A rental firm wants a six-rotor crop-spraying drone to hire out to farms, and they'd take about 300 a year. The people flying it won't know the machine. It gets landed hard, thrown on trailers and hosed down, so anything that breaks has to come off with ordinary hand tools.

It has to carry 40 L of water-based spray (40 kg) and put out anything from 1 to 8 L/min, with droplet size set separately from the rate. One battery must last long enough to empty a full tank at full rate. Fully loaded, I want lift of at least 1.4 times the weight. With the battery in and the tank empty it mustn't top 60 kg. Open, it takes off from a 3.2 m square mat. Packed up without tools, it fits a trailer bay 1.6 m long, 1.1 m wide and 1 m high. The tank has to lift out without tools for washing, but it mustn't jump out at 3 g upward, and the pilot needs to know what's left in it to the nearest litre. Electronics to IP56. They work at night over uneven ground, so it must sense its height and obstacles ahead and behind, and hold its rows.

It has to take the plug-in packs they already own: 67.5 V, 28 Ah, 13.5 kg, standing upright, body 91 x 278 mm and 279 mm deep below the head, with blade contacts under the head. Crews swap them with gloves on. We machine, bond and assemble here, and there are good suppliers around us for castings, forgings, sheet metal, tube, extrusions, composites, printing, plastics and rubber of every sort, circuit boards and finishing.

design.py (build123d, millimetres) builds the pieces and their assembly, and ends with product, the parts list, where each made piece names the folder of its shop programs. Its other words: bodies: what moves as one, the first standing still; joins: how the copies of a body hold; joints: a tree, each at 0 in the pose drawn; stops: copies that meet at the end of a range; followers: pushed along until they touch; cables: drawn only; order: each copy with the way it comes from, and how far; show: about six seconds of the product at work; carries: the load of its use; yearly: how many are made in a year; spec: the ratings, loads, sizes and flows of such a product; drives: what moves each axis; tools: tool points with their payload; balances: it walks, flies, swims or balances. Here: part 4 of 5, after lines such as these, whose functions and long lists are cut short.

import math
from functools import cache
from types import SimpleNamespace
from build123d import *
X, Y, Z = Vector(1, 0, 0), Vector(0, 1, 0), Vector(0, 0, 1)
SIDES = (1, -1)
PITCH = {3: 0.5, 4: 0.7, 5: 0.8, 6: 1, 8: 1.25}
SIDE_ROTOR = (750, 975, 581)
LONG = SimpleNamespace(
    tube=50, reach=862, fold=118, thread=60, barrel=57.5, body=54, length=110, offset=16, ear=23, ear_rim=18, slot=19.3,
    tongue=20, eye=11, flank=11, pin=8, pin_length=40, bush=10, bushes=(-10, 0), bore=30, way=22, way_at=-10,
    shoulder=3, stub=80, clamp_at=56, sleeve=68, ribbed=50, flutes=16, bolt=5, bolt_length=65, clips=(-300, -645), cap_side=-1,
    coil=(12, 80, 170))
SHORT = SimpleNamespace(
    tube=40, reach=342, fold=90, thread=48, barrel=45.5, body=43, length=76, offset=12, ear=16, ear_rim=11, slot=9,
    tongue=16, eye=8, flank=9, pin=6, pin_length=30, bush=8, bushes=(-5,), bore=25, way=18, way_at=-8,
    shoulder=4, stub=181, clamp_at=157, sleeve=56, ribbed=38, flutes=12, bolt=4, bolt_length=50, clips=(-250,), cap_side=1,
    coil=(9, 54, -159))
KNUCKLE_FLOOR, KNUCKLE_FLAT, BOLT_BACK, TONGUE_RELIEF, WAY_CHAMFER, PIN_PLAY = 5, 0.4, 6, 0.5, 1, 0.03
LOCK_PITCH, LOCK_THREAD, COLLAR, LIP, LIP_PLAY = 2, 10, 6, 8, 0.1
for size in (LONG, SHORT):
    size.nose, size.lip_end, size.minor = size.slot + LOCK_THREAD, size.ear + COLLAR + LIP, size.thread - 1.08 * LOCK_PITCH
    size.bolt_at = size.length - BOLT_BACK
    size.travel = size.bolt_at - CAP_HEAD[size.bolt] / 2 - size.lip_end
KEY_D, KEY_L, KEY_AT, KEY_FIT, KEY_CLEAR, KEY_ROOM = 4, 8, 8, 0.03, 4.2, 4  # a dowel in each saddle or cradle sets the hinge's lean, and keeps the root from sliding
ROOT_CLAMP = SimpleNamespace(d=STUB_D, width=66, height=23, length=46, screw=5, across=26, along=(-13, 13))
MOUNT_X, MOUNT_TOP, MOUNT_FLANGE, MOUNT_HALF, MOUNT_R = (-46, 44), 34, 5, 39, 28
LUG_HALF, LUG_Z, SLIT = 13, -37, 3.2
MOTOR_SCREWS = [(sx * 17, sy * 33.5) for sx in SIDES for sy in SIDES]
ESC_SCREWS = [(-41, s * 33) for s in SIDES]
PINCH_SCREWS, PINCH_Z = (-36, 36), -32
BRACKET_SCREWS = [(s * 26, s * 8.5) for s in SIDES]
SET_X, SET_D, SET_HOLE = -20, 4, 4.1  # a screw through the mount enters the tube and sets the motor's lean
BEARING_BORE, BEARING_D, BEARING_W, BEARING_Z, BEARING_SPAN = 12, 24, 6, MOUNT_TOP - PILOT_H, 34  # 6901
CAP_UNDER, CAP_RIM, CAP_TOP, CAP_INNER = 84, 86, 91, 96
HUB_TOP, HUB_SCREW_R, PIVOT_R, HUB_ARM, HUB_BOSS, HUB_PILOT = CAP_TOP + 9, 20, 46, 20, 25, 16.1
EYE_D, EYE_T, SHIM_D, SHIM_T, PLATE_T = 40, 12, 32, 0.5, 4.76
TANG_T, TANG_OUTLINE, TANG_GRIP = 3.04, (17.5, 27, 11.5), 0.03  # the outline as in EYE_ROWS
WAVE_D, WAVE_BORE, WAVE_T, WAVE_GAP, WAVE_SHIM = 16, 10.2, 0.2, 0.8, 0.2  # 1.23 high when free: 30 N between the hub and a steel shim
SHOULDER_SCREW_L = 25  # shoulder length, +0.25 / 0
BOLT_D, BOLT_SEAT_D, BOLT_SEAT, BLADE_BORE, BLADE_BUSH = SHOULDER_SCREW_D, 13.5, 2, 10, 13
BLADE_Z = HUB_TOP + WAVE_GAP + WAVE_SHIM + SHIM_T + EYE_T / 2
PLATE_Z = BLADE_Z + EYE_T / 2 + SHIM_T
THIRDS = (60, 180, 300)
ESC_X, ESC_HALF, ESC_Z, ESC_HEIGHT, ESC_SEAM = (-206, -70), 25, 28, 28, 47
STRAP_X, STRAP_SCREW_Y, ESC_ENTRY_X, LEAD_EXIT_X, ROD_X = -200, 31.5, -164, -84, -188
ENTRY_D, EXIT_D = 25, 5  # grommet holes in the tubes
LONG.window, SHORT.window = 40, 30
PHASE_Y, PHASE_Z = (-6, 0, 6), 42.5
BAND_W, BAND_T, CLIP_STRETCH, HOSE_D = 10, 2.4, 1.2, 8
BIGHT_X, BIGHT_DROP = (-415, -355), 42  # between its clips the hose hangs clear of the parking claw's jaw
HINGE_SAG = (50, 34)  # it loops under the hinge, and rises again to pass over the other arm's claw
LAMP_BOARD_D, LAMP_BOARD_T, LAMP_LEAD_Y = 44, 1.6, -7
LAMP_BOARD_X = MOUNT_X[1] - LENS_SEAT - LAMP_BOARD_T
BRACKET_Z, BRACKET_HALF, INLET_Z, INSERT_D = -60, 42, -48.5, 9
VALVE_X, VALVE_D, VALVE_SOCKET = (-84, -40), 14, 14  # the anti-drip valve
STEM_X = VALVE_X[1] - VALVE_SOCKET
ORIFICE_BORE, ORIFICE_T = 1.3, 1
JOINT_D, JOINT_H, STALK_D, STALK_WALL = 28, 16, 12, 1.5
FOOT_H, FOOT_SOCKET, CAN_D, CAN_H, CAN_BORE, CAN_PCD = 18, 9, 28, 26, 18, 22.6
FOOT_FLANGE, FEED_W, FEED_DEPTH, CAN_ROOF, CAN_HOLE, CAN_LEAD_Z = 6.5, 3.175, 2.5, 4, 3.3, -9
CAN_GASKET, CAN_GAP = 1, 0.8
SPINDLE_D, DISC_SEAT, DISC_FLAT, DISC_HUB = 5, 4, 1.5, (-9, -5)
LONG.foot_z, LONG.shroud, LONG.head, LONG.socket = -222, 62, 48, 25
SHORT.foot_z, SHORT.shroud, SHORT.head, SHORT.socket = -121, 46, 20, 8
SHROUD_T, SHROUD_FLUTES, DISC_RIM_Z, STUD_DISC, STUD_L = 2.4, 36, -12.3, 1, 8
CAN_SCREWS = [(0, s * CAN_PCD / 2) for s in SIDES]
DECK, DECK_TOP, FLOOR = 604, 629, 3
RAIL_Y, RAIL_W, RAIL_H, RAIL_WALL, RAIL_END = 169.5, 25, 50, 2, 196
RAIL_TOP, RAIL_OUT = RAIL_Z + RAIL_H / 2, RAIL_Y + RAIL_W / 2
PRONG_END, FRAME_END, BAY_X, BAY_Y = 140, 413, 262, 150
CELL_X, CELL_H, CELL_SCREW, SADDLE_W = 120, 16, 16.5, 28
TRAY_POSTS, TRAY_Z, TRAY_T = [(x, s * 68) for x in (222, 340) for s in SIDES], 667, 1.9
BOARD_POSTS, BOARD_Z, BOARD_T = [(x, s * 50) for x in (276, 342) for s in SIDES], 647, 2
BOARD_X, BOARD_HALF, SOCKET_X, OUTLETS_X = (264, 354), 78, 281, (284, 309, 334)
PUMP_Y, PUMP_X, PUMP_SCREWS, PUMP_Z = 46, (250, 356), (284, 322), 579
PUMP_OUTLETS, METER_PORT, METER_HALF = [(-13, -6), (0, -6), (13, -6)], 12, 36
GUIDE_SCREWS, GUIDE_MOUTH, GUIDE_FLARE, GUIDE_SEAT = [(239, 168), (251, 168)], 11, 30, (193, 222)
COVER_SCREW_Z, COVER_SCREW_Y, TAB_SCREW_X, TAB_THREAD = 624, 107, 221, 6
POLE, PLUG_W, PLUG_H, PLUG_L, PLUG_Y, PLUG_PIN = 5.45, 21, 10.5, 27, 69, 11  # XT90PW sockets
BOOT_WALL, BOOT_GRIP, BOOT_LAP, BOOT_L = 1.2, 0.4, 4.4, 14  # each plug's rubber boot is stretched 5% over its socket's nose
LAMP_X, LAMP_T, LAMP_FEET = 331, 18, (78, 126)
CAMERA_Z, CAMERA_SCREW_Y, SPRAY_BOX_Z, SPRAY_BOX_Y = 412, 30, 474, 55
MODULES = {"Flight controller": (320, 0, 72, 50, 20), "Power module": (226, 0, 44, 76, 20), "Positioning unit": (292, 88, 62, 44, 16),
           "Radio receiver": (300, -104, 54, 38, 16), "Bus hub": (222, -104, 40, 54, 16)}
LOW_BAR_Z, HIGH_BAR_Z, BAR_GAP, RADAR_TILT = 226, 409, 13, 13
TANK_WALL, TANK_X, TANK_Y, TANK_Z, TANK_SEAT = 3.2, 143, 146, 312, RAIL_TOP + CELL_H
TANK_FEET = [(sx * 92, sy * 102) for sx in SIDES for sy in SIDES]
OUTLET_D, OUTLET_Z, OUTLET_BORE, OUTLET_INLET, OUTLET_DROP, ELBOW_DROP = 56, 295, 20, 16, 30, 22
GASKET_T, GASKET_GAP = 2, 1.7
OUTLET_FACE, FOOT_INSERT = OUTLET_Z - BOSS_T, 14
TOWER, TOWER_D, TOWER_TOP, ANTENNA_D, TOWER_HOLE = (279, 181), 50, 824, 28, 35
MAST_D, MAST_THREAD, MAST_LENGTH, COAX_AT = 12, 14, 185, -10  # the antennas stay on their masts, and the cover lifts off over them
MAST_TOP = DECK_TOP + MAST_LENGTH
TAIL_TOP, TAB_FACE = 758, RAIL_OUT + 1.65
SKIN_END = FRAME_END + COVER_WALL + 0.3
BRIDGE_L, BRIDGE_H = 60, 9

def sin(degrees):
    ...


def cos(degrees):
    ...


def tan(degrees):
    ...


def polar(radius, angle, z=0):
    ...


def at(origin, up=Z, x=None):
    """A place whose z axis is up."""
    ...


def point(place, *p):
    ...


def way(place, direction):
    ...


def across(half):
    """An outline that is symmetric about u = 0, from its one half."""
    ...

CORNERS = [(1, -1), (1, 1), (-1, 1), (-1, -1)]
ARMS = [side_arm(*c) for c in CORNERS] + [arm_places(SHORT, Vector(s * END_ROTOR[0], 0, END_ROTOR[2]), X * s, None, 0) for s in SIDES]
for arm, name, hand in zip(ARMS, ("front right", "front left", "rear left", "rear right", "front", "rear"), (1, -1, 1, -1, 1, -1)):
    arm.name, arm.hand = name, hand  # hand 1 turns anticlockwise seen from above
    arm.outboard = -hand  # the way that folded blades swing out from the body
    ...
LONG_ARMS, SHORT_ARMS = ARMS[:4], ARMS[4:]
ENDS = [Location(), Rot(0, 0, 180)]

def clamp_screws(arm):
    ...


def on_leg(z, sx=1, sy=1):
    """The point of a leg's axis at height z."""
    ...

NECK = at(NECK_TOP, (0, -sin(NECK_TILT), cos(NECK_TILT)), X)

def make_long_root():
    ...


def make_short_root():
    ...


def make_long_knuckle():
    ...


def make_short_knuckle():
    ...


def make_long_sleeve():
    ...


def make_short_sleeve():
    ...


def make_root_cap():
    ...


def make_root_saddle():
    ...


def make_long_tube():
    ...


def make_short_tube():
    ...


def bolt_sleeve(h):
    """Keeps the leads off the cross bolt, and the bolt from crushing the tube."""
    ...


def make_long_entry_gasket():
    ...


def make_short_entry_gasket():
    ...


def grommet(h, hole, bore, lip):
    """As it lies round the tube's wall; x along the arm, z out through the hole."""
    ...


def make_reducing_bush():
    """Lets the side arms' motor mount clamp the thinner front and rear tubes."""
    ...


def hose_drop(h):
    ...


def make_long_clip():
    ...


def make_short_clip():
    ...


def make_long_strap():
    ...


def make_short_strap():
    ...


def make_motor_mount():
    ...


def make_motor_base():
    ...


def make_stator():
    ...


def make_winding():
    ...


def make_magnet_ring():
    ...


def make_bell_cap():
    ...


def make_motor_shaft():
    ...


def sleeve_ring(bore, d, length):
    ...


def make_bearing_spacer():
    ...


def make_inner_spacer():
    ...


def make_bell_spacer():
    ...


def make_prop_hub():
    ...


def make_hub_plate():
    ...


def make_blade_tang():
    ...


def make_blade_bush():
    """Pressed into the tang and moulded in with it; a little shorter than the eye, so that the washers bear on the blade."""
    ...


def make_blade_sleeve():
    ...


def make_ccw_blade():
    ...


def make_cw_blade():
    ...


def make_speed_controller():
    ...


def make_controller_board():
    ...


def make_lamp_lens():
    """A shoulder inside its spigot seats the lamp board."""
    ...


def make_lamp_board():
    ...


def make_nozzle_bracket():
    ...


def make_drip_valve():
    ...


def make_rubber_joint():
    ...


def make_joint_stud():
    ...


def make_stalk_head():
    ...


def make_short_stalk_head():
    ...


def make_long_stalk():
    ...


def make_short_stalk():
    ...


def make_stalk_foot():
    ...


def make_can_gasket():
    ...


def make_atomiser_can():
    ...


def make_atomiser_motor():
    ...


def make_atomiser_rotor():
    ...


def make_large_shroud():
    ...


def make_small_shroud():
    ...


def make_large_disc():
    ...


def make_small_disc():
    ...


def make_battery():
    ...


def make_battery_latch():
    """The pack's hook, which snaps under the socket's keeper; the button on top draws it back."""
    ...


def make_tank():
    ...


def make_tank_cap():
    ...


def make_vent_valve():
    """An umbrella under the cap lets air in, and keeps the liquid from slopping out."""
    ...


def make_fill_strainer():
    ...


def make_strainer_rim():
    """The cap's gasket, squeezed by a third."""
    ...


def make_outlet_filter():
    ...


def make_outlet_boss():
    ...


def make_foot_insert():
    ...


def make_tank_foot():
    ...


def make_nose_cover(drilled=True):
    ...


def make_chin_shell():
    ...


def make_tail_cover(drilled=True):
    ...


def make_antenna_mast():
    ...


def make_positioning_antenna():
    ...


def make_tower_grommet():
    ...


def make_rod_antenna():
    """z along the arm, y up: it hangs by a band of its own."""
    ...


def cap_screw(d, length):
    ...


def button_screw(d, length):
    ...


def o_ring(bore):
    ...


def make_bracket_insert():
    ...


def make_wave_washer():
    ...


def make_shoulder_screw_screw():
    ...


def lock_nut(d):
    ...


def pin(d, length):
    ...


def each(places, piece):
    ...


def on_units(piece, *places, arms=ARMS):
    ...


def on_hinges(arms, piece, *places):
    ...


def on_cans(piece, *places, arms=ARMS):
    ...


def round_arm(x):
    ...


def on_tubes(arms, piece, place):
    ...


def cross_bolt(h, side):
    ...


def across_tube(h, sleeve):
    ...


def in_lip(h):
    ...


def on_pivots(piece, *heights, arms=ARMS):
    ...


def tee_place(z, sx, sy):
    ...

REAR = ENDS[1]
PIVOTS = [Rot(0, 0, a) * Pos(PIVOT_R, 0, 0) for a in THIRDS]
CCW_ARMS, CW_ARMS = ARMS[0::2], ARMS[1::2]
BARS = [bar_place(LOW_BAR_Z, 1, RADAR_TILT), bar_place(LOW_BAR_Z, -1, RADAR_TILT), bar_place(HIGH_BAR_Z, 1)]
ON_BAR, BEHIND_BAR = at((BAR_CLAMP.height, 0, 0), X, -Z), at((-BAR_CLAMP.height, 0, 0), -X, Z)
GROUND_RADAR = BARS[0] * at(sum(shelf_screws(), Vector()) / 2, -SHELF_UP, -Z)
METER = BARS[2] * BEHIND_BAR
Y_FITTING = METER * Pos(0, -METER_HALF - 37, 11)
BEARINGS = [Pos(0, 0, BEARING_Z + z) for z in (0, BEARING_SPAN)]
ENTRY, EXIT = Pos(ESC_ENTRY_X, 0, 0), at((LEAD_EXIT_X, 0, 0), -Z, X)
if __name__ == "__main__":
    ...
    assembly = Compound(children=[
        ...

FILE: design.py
        *each([REAR * Pos(x, s * y, DECK_TOP + 3) for s in SIDES for x, y in GUIDE_SCREWS], button_screw(4, 10)),  # Guide screw
        REAR * make_battery(),  # Battery-1
        REAR * make_battery_latch(),  # Battery latch-1
        *each([Pos(TOWER[0], s * TOWER[1], DECK_TOP - 9) for s in (-1, 1)], pin(6, 20)),  # Mast stud
        *each([Pos(TOWER[0], s * TOWER[1], DECK_TOP) for s in (-1, 1)], make_antenna_mast()),  # Antenna mast
        *each([Pos(TOWER[0], s * TOWER[1], MAST_TOP) for s in (-1, 1)], make_positioning_antenna()),  # Positioning antenna
        *each([Pos(TOWER[0], s * TOWER[1], TOWER_TOP) for s in (-1, 1)], make_tower_grommet()),  # Tower grommet
        Location() * make_nose_cover(),  # Nose cover-1
        Location() * make_chin_shell(),  # Chin shell-1
        REAR * make_tail_cover(),  # Tail cover-1
        *each([end * at((SKIN_END - 0.05, s * COVER_SCREW_Y, COVER_SCREW_Z), X) for end in ENDS for s in SIDES], button_screw(3, 6)),  # Cover screw
        *each([at((sx * TAB_SCREW_X, sy * TAB_FACE, COVER_SCREW_Z), Y * sy) for sx, sy in CORNERS], button_screw(3, 6)),  # Cover screw
        Location() * make_tank(),  # Tank-1
        NECK * make_fill_strainer(),  # Fill strainer-1
        NECK * make_strainer_rim(),  # Strainer rim-1
        NECK * make_tank_cap(),  # Tank cap-1
        NECK * make_vent_valve(),  # Vent valve-1
        Pos(0, 0, OUTLET_FACE) * make_outlet_boss(),  # Outlet boss-1
        Pos(0, 0, OUTLET_FACE) * make_outlet_filter(),  # Outlet filter-1
        Pos(0, 0, OUTLET_FACE - (GASKET_GAP + GASKET_T) / 2) * sleeve_ring(OUTLET_BORE + 0.2, 36, GASKET_T),  # Outlet gasket-1
        *each([Pos(x, y, TANK_Z) for x, y in TANK_FEET], make_foot_insert()),  # Foot insert
        *each([Pos(x, y, TANK_Z) for x, y in TANK_FEET], make_tank_foot()),  # Tank foot
        *each([arm.saddle for arm in LONG_ARMS], make_root_saddle()),  # Root saddle
        *each([arm.key for arm in ARMS], pin(KEY_D, KEY_L)),  # Root dowel
        *each([arm.clamp * at((0, 0, 0), X, Y * arm.size.cap_side) for arm in ARMS], make_root_cap()),  # Root cap
        *each([Pos(p.X, p.Y, DECK_TOP) for arm in LONG_ARMS for p in clamp_screws(arm)], cap_screw(5, 35)),  # Long saddle screw
        *each([at(p, Z * arm.size.cap_side) * Pos(0, 0, ROOT_CLAMP.height) for arm in LONG_ARMS for p in clamp_screws(arm)], cap_screw(5, 35)),  # Root screw
        *each([Pos(p.X, p.Y, p.Z + ROOT_CLAMP.height) for arm in SHORT_ARMS for p in clamp_screws(arm)], cap_screw(5, 40)),  # Cradle screw
        *on_hinges(LONG_ARMS, make_long_root()),  # Long root
        *on_hinges(SHORT_ARMS, make_short_root()),  # Short root
        *on_hinges(LONG_ARMS, pin(LONG.pin, LONG.pin_length), at((LONG.offset, -LONG.pin_length / 2, 0), Y)),  # Long pin
        *on_hinges(SHORT_ARMS, pin(SHORT.pin, SHORT.pin_length), at((SHORT.offset, -SHORT.pin_length / 2, 0), Y)),  # Short pin
        *on_hinges(LONG_ARMS, sleeve_ring(LONG.pin + 0.04, LONG.bush, 10), *[at((LONG.offset, y, 0), Y) for y in LONG.bushes]),  # Long bush
        *on_hinges(SHORT_ARMS, sleeve_ring(SHORT.pin + 0.04, SHORT.bush, 10), *[at((SHORT.offset, y, 0), Y) for y in SHORT.bushes]),  # Short bush
        *on_hinges(LONG_ARMS, make_long_knuckle()),  # Long knuckle
        *on_hinges(SHORT_ARMS, make_short_knuckle()),  # Short knuckle
        *on_hinges(LONG_ARMS, make_long_sleeve()),  # Long sleeve
        *on_hinges(SHORT_ARMS, make_short_sleeve()),  # Short sleeve
        *on_hinges(LONG_ARMS, o_ring(LONG.body - 0.5), in_lip(LONG)),  # Long ring
        *on_hinges(SHORT_ARMS, o_ring(SHORT.body - 0.5), in_lip(SHORT)),  # Short ring
        *each([arm.tube for arm in LONG_ARMS], make_long_tube()),  # Long tube
        *each([arm.tube for arm in SHORT_ARMS], make_short_tube()),  # Short tube
        *on_tubes(LONG_ARMS, grommet(LONG, ENTRY_D, 19, 2), ENTRY),  # Long entry grommet
        *on_tubes(SHORT_ARMS, grommet(SHORT, ENTRY_D, 19, 2), ENTRY),  # Short entry grommet
        *on_tubes(LONG_ARMS, grommet(LONG, EXIT_D, 3, 1.5), EXIT),  # Long exit grommet
        *on_tubes(SHORT_ARMS, grommet(SHORT, EXIT_D, 3, 1.5), EXIT),  # Short exit grommet
        *on_units(make_long_entry_gasket(), ENTRY, arms=LONG_ARMS),  # Long entry gasket
        *on_units(make_short_entry_gasket(), ENTRY, arms=SHORT_ARMS),  # Short entry gasket
        *on_hinges(LONG_ARMS, across_tube(LONG, bolt_sleeve(LONG))),  # Long bolt sleeve
        *on_hinges(SHORT_ARMS, across_tube(SHORT, bolt_sleeve(SHORT))),  # Short bolt sleeve
        *on_hinges(LONG_ARMS, cap_screw(LONG.bolt, LONG.bolt_length), cross_bolt(LONG, 1)),  # Long bolt
        *on_hinges(SHORT_ARMS, cap_screw(SHORT.bolt, SHORT.bolt_length), cross_bolt(SHORT, 1)),  # Short bolt
        *on_hinges(LONG_ARMS, lock_nut(LONG.bolt), cross_bolt(LONG, -1)),  # Long nut
        *on_hinges(SHORT_ARMS, lock_nut(SHORT.bolt), cross_bolt(SHORT, -1)),  # Short nut
        *on_units(make_long_clip(), *map(round_arm, LONG.clips), arms=LONG_ARMS),  # Long clip
        *on_units(make_short_clip(), *map(round_arm, SHORT.clips), arms=SHORT_ARMS),  # Short clip
        *on_units(make_long_strap(), round_arm(STRAP_X), arms=LONG_ARMS),  # Long strap
        *on_units(make_short_strap(), round_arm(STRAP_X), arms=SHORT_ARMS),  # Short strap
        *on_units(make_rod_antenna(), round_arm(ROD_X), arms=ARMS[:2]),  # Rod antenna
        *on_units(make_reducing_bush(), round_arm(MOUNT_X[0]), arms=SHORT_ARMS),  # Reducing bush
        *on_units(make_motor_mount()),  # Motor mount

        *each([arm.set_screw for arm in ARMS], button_screw(SET_D, 10)),  # Set screw
        *on_units(cap_screw(4, 25), *[at((x, -LUG_HALF, PINCH_Z), -Y) for x in PINCH_SCREWS]),  # Pinch screw
        *on_units(make_lamp_lens(), round_arm(MOUNT_X[1])),  # Lamp lens
        *on_units(make_lamp_board(), round_arm(LAMP_BOARD_X)),  # Lamp board
        *on_units(make_speed_controller()),  # Speed controller
        *on_units(make_controller_board()),  # Controller board
        *on_units(cap_screw(3, 8), *[at((x, y, MOUNT_TOP - MOUNT_FLANGE), -Z) for x, y in ESC_SCREWS], *[at((STRAP_X, s * STRAP_SCREW_Y, ESC_Z - 3), -Z) for s in SIDES]),  # Controller screw
        *on_units(make_motor_base(), Pos(0, 0, MOUNT_TOP)),  # Motor base
        *on_units(cap_screw(4, 10), *[at((x, y, MOUNT_TOP - MOUNT_FLANGE), -Z) for x, y in MOTOR_SCREWS]),  # Motor screw
        *on_units(make_stator()),  # Stator
        *on_units(make_winding()),  # Winding
        *on_units(sleeve_ring(16.4, BEARING_D, BEARING_W), *BEARINGS),  # Bearing outer ring
        *on_units(sleeve_ring(BEARING_BORE, 15.8, BEARING_W), *BEARINGS),  # Bearing inner ring
        *on_units(make_bearing_spacer(), Pos(0, 0, BEARING_Z + BEARING_W)),  # Bearing spacer
        *on_units(make_inner_spacer(), Pos(0, 0, BEARING_Z + BEARING_W)),  # Inner spacer
        *on_units(make_bell_spacer(), Pos(0, 0, BEARING_Z + BEARING_SPAN + BEARING_W)),  # Bell spacer
        *on_units(make_motor_shaft()),  # Motor shaft
        *on_units(make_bell_cap()),  # Bell cap
        *on_units(make_magnet_ring()),  # Magnet ring
        *on_units(sleeve_ring(5.3, 15, 1.2), Pos(0, 0, BEARING_Z - 1.2)),  # Shaft washer
        *on_units(button_screw(5, 10), at((0, 0, BEARING_Z - 1.2), -Z)),  # Shaft screw
        *on_units(make_prop_hub()),  # Prop hub
        *on_units(cap_screw(4, 16), *[Pos(polar(HUB_SCREW_R, a + 60, HUB_TOP)) for a in THIRDS]),  # Hub screw
        *on_units(make_shoulder_screw_screw(), *[p * at((0, 0, CAP_TOP + BOLT_SEAT + SHOULDER_SCREW_L), -Z) for p in PIVOTS]),  # Blade bolt
        *on_pivots(make_blade_sleeve(), HUB_TOP),  # Blade sleeve
        *on_pivots(make_wave_washer(), HUB_TOP),  # Wave washer
        *on_pivots(sleeve_ring(BLADE_BORE, WAVE_D, WAVE_SHIM), HUB_TOP + WAVE_GAP),  # Wave shim
        *on_pivots(sleeve_ring(BLADE_BORE + 0.2, SHIM_D, SHIM_T), BLADE_Z - EYE_T / 2 - SHIM_T, PLATE_Z - SHIM_T),  # Blade shim
        *on_pivots(make_ccw_blade(), BLADE_Z, arms=CCW_ARMS),  # CCW blade
        *on_pivots(make_cw_blade(), BLADE_Z, arms=CW_ARMS),  # CW blade
        *on_pivots(make_blade_bush(), BLADE_Z - EYE_T / 2 + 0.1),  # Blade bush
        *on_pivots(make_blade_tang(), BLADE_Z - TANG_T / 2),  # Blade tang
        *on_units(make_hub_plate(), Pos(0, 0, PLATE_Z)),  # Hub plate
        *on_pivots(sleeve_ring(6.4, 12, 1.6), PLATE_Z + PLATE_T),  # Blade washer
        *on_pivots(lock_nut(6), PLATE_Z + PLATE_T + 1.6),  # Blade nut
        *on_units(make_nozzle_bracket()),  # Nozzle bracket
        *on_units(make_bracket_insert(), at((0, 0, BRACKET_Z), -Z)),  # Bracket insert
        *on_units(make_drip_valve(), at((VALVE_X[0], 0, INLET_Z), X)),  # Drip valve
        *on_units(sleeve_ring(ORIFICE_BORE, HOSE_D, ORIFICE_T), at((STEM_X, 0, INLET_Z), -X)),  # Orifice plate
        *on_units(cap_screw(4, 10), *[at((x, y, LUG_Z - 2.95), -Z) for x, y in BRACKET_SCREWS]),  # Bracket screw
        *on_units(make_rubber_joint(), Pos(0, 0, BRACKET_Z)),  # Rubber joint
        *on_units(make_joint_stud(), Pos(0, 0, BRACKET_Z), at((0, 0, BRACKET_Z - JOINT_H), -Z)),  # Joint stud
        *on_units(make_stalk_head(), Pos(0, 0, BRACKET_Z - JOINT_H), arms=LONG_ARMS),  # Stalk head
        *on_units(make_short_stalk_head(), Pos(0, 0, BRACKET_Z - JOINT_H), arms=SHORT_ARMS),  # Short stalk head
        *on_cans(make_long_stalk(), Pos(0, 0, CAN_GAP + FOOT_H - FOOT_SOCKET), arms=LONG_ARMS),  # Long stalk
        *on_cans(make_short_stalk(), Pos(0, 0, CAN_GAP + FOOT_H - FOOT_SOCKET), arms=SHORT_ARMS),  # Short stalk
        *on_cans(make_stalk_foot(), Pos(0, 0, CAN_GAP)),  # Stalk foot
        *on_cans(make_can_gasket(), Pos(0, 0, (CAN_GAP - CAN_GASKET) / 2)),  # Can gasket
        *on_cans(make_atomiser_can()),  # Atomiser can
        *on_cans(make_atomiser_motor()),  # Atomiser motor
        *on_cans(make_atomiser_rotor()),  # Atomiser rotor
        *on_cans(sleeve_ring(SPINDLE_D + 0.02, CAN_BORE + 0.1, 2), Pos(0, 0, -CAN_H)),  # Atomiser seal
        *on_cans(make_large_shroud(), Pos(0, 0, -CAN_H), arms=LONG_ARMS),  # Large shroud
        *on_cans(make_small_shroud(), Pos(0, 0, -CAN_H), arms=SHORT_ARMS),  # Small shroud
        *on_cans(button_screw(3, 35), *[at((x, y, -CAN_H - SHROUD_T), -Z) for x, y in CAN_SCREWS]),  # Can screw
        *on_cans(make_large_disc(), Pos(0, 0, -CAN_H), arms=LONG_ARMS),  # Large disc
        *on_cans(make_small_disc(), Pos(0, 0, -CAN_H), arms=SHORT_ARMS),  # Small disc
        *on_cans(lock_nut(3), at((0, 0, DISC_HUB[0] - CAN_H), -Z)),  # Disc nut
    ])


# ---------------------------------------------------------------- harness and hoses

RED, BLACK, CLEAR_HOSE = "red rubber", "black rubber", "clear"
POWER_D, BUS_D, LEAD_D, COAX_D, PHASE_D, SUCTION_D = 5.5, 4, 3, 2.5, 4, 12
PLUG_Z, WINDOW = BOARD_Z + BOARD_T + PLUG_H / 2, (286, 110)
PLUG_END, PAIR, REAR_DROP_Y = PLUG_Y + PLUG_L / 2 + BOOT_L, 3.6, 121
LANE_Y, LANE_Z = (RAIL_Y - 7, RAIL_Y, RAIL_Y + 7), (634.5, 640.5, 646.5)  # nine places in each rail, above its prongs
POWER_LANE, BUS_LANE, PAST_BOLT = -5.6, -10.3, 4  # through the hinges, beside the tongue, and further aside at the cross bolt
TWIST_X, TWIST_STEP = -248, 15  # the rear arm's socket hangs upside down under the board, so its pair makes half a turn in the tube
HOSE_Z, HOSE_LANE = 541, (152, 590)  # under the hinges, and beside the tank under the rail
OVER_BRIDGE = [(17 - CELL_X, 4), (-BRIDGE_L / 2 - 30, 4), (-BRIDGE_L / 2 - 6, BRIDGE_H + LEAD_D / 2 + 0.1)]  # from a load cell over the latch's bridge


def cable(d, finish, *runs):
    """Straight runs (body, corners...) from end to end, with every corner rounded."""
    corners = [(run[0], Vector(p)) for run in runs for p in run[1:]]
    ways = [(b[1] - a[1]).normalized() for a, b in zip(corners, corners[1:])]
    through = [(*corners[0], ways[0])]
    for (_, before), (body, p), (_, after), back, on in zip(corners, corners[1:], corners[2:], ways, ways[1:]):
        setback = 3.5 * d * tan(back.get_angle(on) / 2)
        rounded = 1 < setback < max((p - before).length, (after - p).length) / 3 or setback > 2 * d
        through += [(body, p - back * setback, back), (body, p + on * setback, on)] if rounded else [(body, p, (back + on).normalized())]
    through.append((*corners[-1], ways[-1]))
    return {"d": d, "finish": finish, "through": [[body, [round(v, 2) for v in p], [round(v, 3) for v in heading]] for body, p, heading in through]}


def port(name, side, k=0):
    """A module's socket on its left or right side, the k-th from the middle."""
    x, y, length, width, height = MODULES[name]
    return Vector(x + k * length / 4, y + side * (width / 2 - 1), TRAY_Z + TRAY_T + height / 2)


def end_port(name, end, k=0):
    """Likewise, at its front or rear end."""
    x, y, length, width, height = MODULES[name]
    return Vector(x + end * (length / 2 - 1), y + k * width / 4, TRAY_Z + TRAY_T + height / 2)


def on_unit(arm, *spots):
    return [point(arm.unit, *p) for p in spots]


def loose_turns(arm, lane):
    """Two loose turns, which pay out what the fold takes: in a side arm's tube, or in a short arm's root."""
    (radius, pitch, start), spread = arm.size.coil, Vector(lane[0] + 7, lane[1]) * 1.4
    return [point(arm.hinge, *(polar(radius, 180 + 60 * k, start + k * pitch / 6) + spread)) for k in range(12)]


def half_turn(y):
    """Round the tube's axis, from one side of it to the other."""
    return [(TWIST_X + k * TWIST_STEP, y * cos(45 * k), y * sin(45 * k)) for k in (1, 2, 3)]


def into_arm(arm, start, lane, end=None, twisted=False):
    """From the frame through the root, the hinge and the tube; without an end of its own, up into the speed controller."""
    h, off = arm.size, way(arm.unit.inverse() * arm.hinge, (lane[0] + 7, lane[1], 0))
    in_root, in_tube = ([], loose_turns(arm, lane)) if h is LONG else (loose_turns(arm, lane), [])
    end = end or half_turn(off.Y) * twisted + to_controller(arm, -2.5 - off.Z, -off.Y if twisted else off.Y, off.Z)
    return (("frame", *start, point(arm.hinge, *lane, -h.stub - 5), *in_root, point(arm.hinge, *lane, 6 * bool(in_root) - h.nose - h.shoulder)),
            (f"{arm.name} arm", point(arm.hinge, *lane, h.ear + KNUCKLE_FLOOR), point(arm.hinge, lane[0] - PAST_BOLT, lane[1], h.length + 6), *in_tube,
             *([point(arm.hinge, *lane, h.reach / 2)] if in_tube else []), *on_unit(arm, *end)))


def to_controller(arm, x, y, z=0):
    """Up through the tube's grommet."""
    y += point(arm.unit.inverse() * arm.tube, 0, 0, arm.size.tube / 2).Y
    return [(ESC_ENTRY_X + x, y, z), (ESC_ENTRY_X + x, y, ESC_Z + ESC_HEIGHT - 7.1)]


def from_outlet(k, sy, s):
    """One pole of the board's k-th side socket, into the rail."""
    x, y, z = -OUTLETS_X[k] + s * POLE, sy * LANE_Y[k - (s > 0)], LANE_Z[k]
    return [(x, sy * PLUG_END, PLUG_Z), (x, y, z), (-RAIL_END - 10, y, z), (RAIL_END + 4, y, z)]


def down_window(sx, sy, x, y, z, rise=0):
    return [(sx * x, sy * y, z), (sx * x, sy * y, SIDE_ROTOR[2] + rise)]


def from_controller(sy, k, z):
    """From the flight controller down through the tray."""
    start = port("Flight controller", sy, k)
    return [start, start + Y * (sy * 22), (start.X, start.Y + sy * 22, z)]


def along_rail(sy, y, z):
    return [(RAIL_END + 24, sy * y, z), (-BAY_X - 4, sy * y, z)]


def power_start(k, s):
    if k < 2:
        sy = CORNERS[k][1]
        run = from_outlet(1, sy, s)
        return run[:3] + [(232 - s * 2, *run[3][1:])] + down_window(1, sy, WINDOW[0] - s * PAIR, WINDOW[1] - 6 - s * PAIR, LANE_Z[1], s * -3)
    if k < 4:
        sy, x = CORNERS[k][1], OUTLETS_X[0] - s * POLE
        return [(-x, sy * PLUG_END, PLUG_Z)] + down_window(-1, sy, x, REAR_DROP_Y + s * PAIR, PLUG_Z, s * 3)
    if k == 4:
        run = from_outlet(2, -1, s)
        return run + [(250 - s * PAIR, run[3][1], 655), (250 - s * PAIR, s * 3, 655)]
    return [(-OUTLETS_X[1] - PLUG_L / 2 - BOOT_L, s * POLE, BOARD_Z - PLUG_H / 2)]


def bus_start(k):
    sy = CORNERS[k % 4][1]
    if k < 2:
        return from_controller(sy, 1, 648) + down_window(1, sy, 300, 120, 648)
    if k < 4:
        return from_controller(sy, -1, LANE_Z[2]) + along_rail(sy, LANE_Y[0], LANE_Z[2]) + down_window(-1, sy, 298, 120, LANE_Z[2])
    if k == 4:
        return from_controller(-1, 0, 649) + [(330, 0, 649)]
    return from_controller(1, 0, LANE_Z[0]) + along_rail(1, LANE_Y[0] - 0.5, LANE_Z[0]) + [(-BAY_X - 4, 18, LANE_Z[0]), (-OUTLETS_X[2] - 4, 18, 638)]


def hose_start(k):
    """From one of the pump's three outlets to under the arm's hinge."""
    sy = CORNERS[k % 4][1]
    y, z = PUMP_OUTLETS[(2, 2, 1, 1, 0, 0)[k]]
    (x, y, z), (lane, under) = (PUMP_X[0] - 8, sy * (PUMP_Y + y), PUMP_Z + z), HOSE_LANE
    if k < 2:
        return [(x, y, z), (212, y, z), (212, sy * 120, 552), (266, sy * 136, HOSE_Z)]
    if k < 4:
        return [(x, y, z), (190, y, z), (190, sy * lane, under), (-150, sy * lane, under), (-238, sy * (lane - 6), HOSE_Z), (-275, sy * 152, HOSE_Z)]
    if k == 4:
        return [(x, y, z), (212, y, z), (206, -14, 508), (300, 0, 535), (400, 0, 588)]
    return [(x, y, z), (166, y, z), (166, lane, under - 9), (-145, lane, under - 9), (-236, lane - 6, HOSE_Z - 14), (-292, lane - 6, HOSE_Z - 14),
            (-292, 0, 560), (-400, 0, 588)]


def up_leg(sx, radar):
    """From the side of a radar along the crossbar, and up the right leg."""
    behind = way(tee_place(LOW_BAR_Z, sx, -1), Z)
    behind *= -16 * sx * math.copysign(1, behind.X)
    start, knee = point(radar, 0, 20, 6) - Y * 38, on_leg(LOW_BAR_Z + 12, sx, -1) + behind
    return [start, start - Y * 30, knee + Y * 90, knee, on_leg(490, sx, -1) + behind]


# Battery rail, 67.5 V, 235 A in full hover and 540 A for seconds: battery (its own fuse, switch and management board cut it off) - blade socket - distribution board -
#   six XT90 sockets and booted plugs - 10 AWG silicone pair through each arm (38 A in full hover, 90 A peak) - speed controller - three 12 AWG silicone phase wires - winding.
#   Each arm's leads are threaded with their outer ends bare, and go to terminals under the controller's sealed cover.
# 12 V rail, 30 A: seventh socket - fused power module - spray module (two pumps 5 A each, two work lamps 1.7 A each, camera, flow meter),
#   and bus hub (four load cells, three radars, radio receiver).
# 5 V rail, 5 A: power module - flight controller and positioning unit.
# 12 V, 8 A in each speed controller: the arm's lamp board (0.1 A) and its atomiser motor (3.3 A), whose lead also carries the PWM line that sets its speed.
# Signals: the flight controller has a CAN lead to each speed controller, a serial lead each to the radio receiver (sticks, disarm, telemetry) and the
#   positioning unit, and a CAN lead to the bus hub, which passes on to the radars, the load cells and the spray module. The camera's video lead goes to the
#   radio receiver. Coaxial leads reach the four antennas.
# There is no brake and no stop button: the remote disarms the motors, and the battery's switch removes power.
# Liquid, 8 L/min: strainer - tank - outlet filter - Y fitting - flow meter - two pumps - six hoses - drip valve - orifice - bracket - rubber joint - stalk - can - disc.
# Cables and hoses end at the mouths of their sockets and fittings; signal plugs, ties and braided sleeves are left out
cables = []
for k, arm in enumerate(ARMS):
    h, body, under = arm.size, f"{arm.name} arm", -hose_drop(arm.size)
    for s, colour in zip(SIDES, (RED, BLACK)[::(-1, 1, 1, -1, -1, -1)[k]]):
        upper = math.copysign(3, way(arm.hinge, Y).dot(Z * (-1 if k < 2 else 1) if h is LONG else Y))
        cables.append(cable(POWER_D, colour, *into_arm(arm, power_start(k, s), (POWER_LANE, s * upper), twisted=arm is ARMS[-1])))
    cables.append(cable(BUS_D, BLACK, *into_arm(arm, bus_start(k), (BUS_LANE, 0))))
    cables += [cable(PHASE_D, BLACK, (body, *on_unit(arm, (ESC_X[1] - 10, y, PHASE_Z), (-42, y, PHASE_Z)))) for y in PHASE_Y]
    cables.append(cable(COAX_D, BLACK, (body, *on_unit(arm, *to_controller(arm, 6.5, -2, 6)[::-1], (-40, 0, 6), (0, 0, LAMP_LEAD_Y),
                                                       (LAMP_BOARD_X, 0, LAMP_LEAD_Y)))))
    cables.append(cable(LEAD_D, BLACK, (body, *on_unit(arm, *to_controller(arm, 6.5, 2)[::-1]), *(point(arm.tube * EXIT, 0, 0, z) for z in (0, 36)),
                                        *on_unit(arm, (-66, 14, -42), (-24, 6, -63))),
                        (f"{arm.name} stalk", *on_unit(arm, (-17, 0, -84), *[(-10, 0, -98), (-10, 0, h.foot_z + 24)] * (h is LONG), (-27, 0, h.foot_z + 8),
                                                       (-27, 0, h.foot_z + CAN_LEAD_Z), (-CAN_BORE / 2, 0, h.foot_z + CAN_LEAD_Z)))))
    eyes = sorted([(x + s * 10, 0, under) for x in (*h.clips, STRAP_X + 8) for s in SIDES] + [(x, 0, -BIGHT_DROP) for x in BIGHT_X] * (h is LONG))
    slack = [point(arm.hinge, h.offset, 0, z) - Z * drop if h is LONG else point(arm.hinge, 36, 0, z - 30) for z, drop in zip((0, h.length), HINGE_SAG)]
    cables.append(cable(HOSE_D, CLEAR_HOSE, ("frame", *hose_start(k), slack[0]),
                        (body, slack[1], *on_unit(arm, *eyes, (VALVE_X[0] - 36, 0, INLET_Z), (VALVE_X[0], 0, INLET_Z)))))

for k, sy in enumerate((-1, 1)):
    radio, dome, inlet = port("Radio receiver", -1, k), Vector(TOWER[0] + COAX_AT, sy * TOWER[1], MAST_TOP), Vector(PUMP_X[0] + 18, sy * PUMP_Y, PUMP_Z - 32)
    round_tray = [radio, (radio.X, -152, radio.Z), (radio.X, -152, 656)] + down_window(1, sy, 302, 130, 656, -6)
    rtk, meter = port("Positioning unit", 1, -k), point(METER, 0, METER_HALF, 11) + Y * (sy * METER_PORT)
    over = [(dome.X, dome.Y, 720), (rtk.X, 135, 720)] if sy < 0 else [(dome.X, dome.Y, 740), (rtk.X, 135, 705)]
    cables += [
        cable(COAX_D, BLACK, *into_arm(ARMS[k], round_tray, (BUS_LANE - 0.5, sy * -4),
                                       [(ROD_X - 60, 0, -12), (ROD_X, 0, -12), tuple(point(ARMS[k].unit.inverse() * ARMS[k].tube, ROD_X, 0, -LONG.tube / 2))])),
        cable(COAX_D, BLACK, ("frame", dome, *over, (rtk.X, 135, rtk.Z), rtk)),
        cable(LEAD_D, BLACK, ("frame", *[(x, sy * RAIL_Y, RAIL_TOP + z) for x, z in across(OVER_BRIDGE)])),
        cable(BUS_D, BLACK, ("frame", (LAMP_X - 19, sy * 34, SPRAY_BOX_Z + 27), (LAMP_X - 19, sy * 34, 520), (LAMP_X - 19, sy * PUMP_Y, 540),
                             (LAMP_X - 19, sy * PUMP_Y, PUMP_Z - 22))),
        cable(LEAD_D, BLACK, ("frame", (LAMP_X - 20, sy * 44, 490), (LAMP_X - 20, sy * 85, 490), (LAMP_X - LAMP_T / 2 + 2, sy * 85, 490))),
        cable(SUCTION_D, CLEAR_HOSE, ("frame", meter, meter + Z * 22, inlet - Z * 22, inlet)),
    ]
for s, colour in zip(SIDES, (RED, BLACK)):
    run, end = from_outlet(2, 1, s), port("Power module", 1, -(s > 0))
    cables.append(cable(POWER_D, colour, ("frame", *run[:3], (RAIL_END - 4, *run[3][1:]), (end.X + 8, run[3][1], 651), (end.X, 125, 655),
                                          (end.X, 84, end.Z), end)))

hub, feed, outlet = [port("Bus hub", -1, k) for k in (-1, 0, 1)], end_port("Power module", -1), point(Y_FITTING, 0, -60, 0)
cell, rtk, video = Vector(CELL_X + 17, RAIL_Y, RAIL_TOP + 4), end_port("Positioning unit", -1), port("Radio receiver", 1, 1)
to_hub, from_hub, spray_bus = end_port("Flight controller", -1, -1), port("Bus hub", 1, 1), end_port("Bus hub", -1)
for name, side in (("Positioning unit", 1), ("Radio receiver", -1)):
    start, end = end_port("Flight controller", 1, side), end_port(name, 1)
    cables.append(cable(LEAD_D, BLACK, ("frame", start, start + X * 20, (start.X + 20, end.Y, end.Z), end)))
cables += [cable(d, BLACK, ("frame", *corners)) for d, corners in [
    (BUS_D, [end_port("Power module", 1), end_port("Flight controller", -1)]),
    (BUS_D, [port("Power module", -1), port("Bus hub", 1)]),
    (BUS_D, [port("Power module", 1, 1), (port("Power module", 1, 1).X, rtk.Y, rtk.Z), rtk]),
    (LEAD_D, [end_port("Bus hub", 1), end_port("Radio receiver", -1)]),
    (LEAD_D, [to_hub, to_hub - X * 22, (to_hub.X - 22, -56, from_hub.Z), (from_hub.X, -56, from_hub.Z), from_hub]),
    (LEAD_D, [spray_bus, (180, spray_bus.Y, spray_bus.Z), (180, spray_bus.Y, 478), (180, 0, 478), (LAMP_X - 29, 0, 478)]),
    (LEAD_D, [(LAMP_X - 14, -20, 398), (LAMP_X - 27, -20, 398), (LAMP_X - 27, -93, 398), (LAMP_X - 27, -93, 645), (video.X, -52, 654), (video.X, -52, video.Z), video]),
    (5, [feed, (184, 0, feed.Z), (184, 0, 490), (LAMP_X - 29, 0, 490)]),
    (LEAD_D, [cell - Y * 5, (204, RAIL_Y - 5, 660), (204, 5 - RAIL_Y, 660), (cell.X, 5 - RAIL_Y, cell.Z)]),
    (LEAD_D, [(cell.X, -RAIL_Y - 3, cell.Z), (hub[0].X, -RAIL_Y - 3, hub[0].Z), hub[0]]),
    (LEAD_D, [*up_leg(1, BARS[0] * ON_BAR), (270, -92, 520), (270, -92, 640), (hub[2].X, -150, 640), (hub[2].X, -150, hub[2].Z), hub[2]]),
    (LEAD_D, [*up_leg(-1, BARS[1] * ON_BAR), (-270, -146, 500), (-270, -130, 545), (-270, -130, LANE_Z[0]), along_rail(-1, LANE_Y[0] - 0.5, LANE_Z[0])[1],
              (RAIL_END + 10, 0.5 - LANE_Y[0], LANE_Z[0]), (hub[1].X - 10, -143, LANE_Z[0]), (hub[1].X, -146, hub[1].Z), hub[1]]),
    (LEAD_D, [point(GROUND_RADAR, -38, 0, 9), point(GROUND_RADAR, -56, 0, 9), point(BARS[0] * ON_BAR, -56, -20, 9), point(BARS[0] * ON_BAR, -38, -20, 9)]),
    (LEAD_D, [(LAMP_X - 14, 20, 398), (LAMP_X - 26, 20, 398), (LAMP_X - 26, 20, SPRAY_BOX_Z - 27)]),
    (LEAD_D, [point(METER, 0, 18, 11) + Y * 30, point(METER, 0, 18, 11) + Y * 58, (LAMP_X - 20, 58, 458), (LAMP_X - 20, 44, 458)]),
]]
cables.append(cable(SUCTION_D, CLEAR_HOSE, ("frame", (30, 0, OUTLET_FACE - ELBOW_DROP), (95, 0, OUTLET_FACE - ELBOW_DROP), (170, 0, 228), (outlet.X, 0, 228), outlet)))


# ---------------------------------------------------------------- product

ANODISED, NYLON, LIME = "black anodised", "black plastic", "#c3e24c plastic"
AL6061, AL6063, AL7075, PA6GF = "aluminium 6061-T6", "aluminium 6063-T6", "aluminium 7075-T6", "PA6-GF30"


def made(name, material, finish, **more):
    return {name: {"folder": name.lower().replace(" ", "_"), "material": material, "finish": finish, **more}}


def unit(name, sold_as, grams, finish=NYLON, material="plastic", **more):
    return {name: {"bought": sold_as, "grams": grams, "finish": finish, "material": material, **more}}


def standard(sold_as, *names):
    return {name: {"bought": sold_as, "finish": "blackened steel"} for name in names}  # black zinc-nickel, against the spray


def thread(d, start, end, male=False, pitch=None):
    return {"male": male, "d": d, "pitch": pitch or PITCH[d], "from": tuple(start), "to": tuple(end)}


def tapped(spots, along, d, depth):
    return [thread(d, Vector(s), Vector(s) + along * depth) for s in spots]


def lock_threads(h, male):
    return [thread(h.thread, (0, 0, -h.nose), (0, 0, -h.slot if male else LOCK_PITCH - h.slot), male, LOCK_PITCH)]


def named(name, count, first=1):
    return [f"{name}-{first + k}" for k in range(count)]


def of(k, name, count=1):
    """The copies of a piece on the k-th of the places that have it."""
    return named(name, count, k * count + 1)


def sized(k, name, count=1):
    return of(k, "Long " + name, count) if k < 4 else of(k - 4, "Short " + name, count)


def sprayer(k, name):
    return of(k, "Large " + name) if k < 4 else of(k - 4, "Small " + name)


def blades(k):
    return of(k // 2, "CW blade" if k % 2 else "CCW blade", 3)


def put(copies, side=None, travel=0):
    copies = [copies] if isinstance(copies, str) else copies
    return {"put": copies, "from": tuple(side), "travel": travel} if side is not None else {"put": copies}


def group(name, steps, side=None, travel=0):
    return [{"group": name, "steps": steps}, put("@" + name, side, travel)]


# With a full tank, 90 kg, each rotor lifts 148 N at 3500 rpm and 6.2 N m, within the rated 6.5.
# The controllers allow 4500 rpm: 245 N at 10.2 N m and 50 V of back-EMF, which is 1.65 times the full weight.
MOTOR = "frameless outrunner 96 x 26, 36 slots 42 poles, 90 rpm/V, 6.5 N m, 11.5 N m peak"
ESC = "potted FOC speed controller 18S 120 A with CAN, terminals under a sealed cover, a fused 12 V 8 A output and a PWM channel"
ATOMISER_MOTOR = "sealed brushless motor 18 x 22, 12 V 40 W, with PWM driver and shaft seal"
SOCKET = "two-pole blade socket 100 V 300 A, 600 A peak, with floating contacts, drained wells, screw ears and latch keeper"
BATTERY = "plug-in lithium battery 18S 67.5 V 28 Ah in an aluminium case, with management board, fuse, thermistors, switch and latch"
STRAINER = "fill strainer 144 with a foam sealing rim"
GROMMET = dict(finish="black rubber", material="rubber EPDM", flexible=True)
PUMP = "diaphragm pump with brushless motor 12 V 60 W, 5 L/min, 5 bar"
PLUNGER = "ball plunger M5 x 12, slot, stainless, 6 to 12 N"
BOBBIN = "hollow rubber bobbin 28 x 16, bonded M8 studs, 4 bore"
BUSH = dict(finish="tin-plated steel", material="mild steel strip with sintered bronze and PTFE lining")
DOWEL = dict(finish="stainless steel", material="martensitic stainless steel, hardened to 50 HRC")
CARBON = dict(finish="#26272a plastic", material="carbon fibre")

pieces = {}
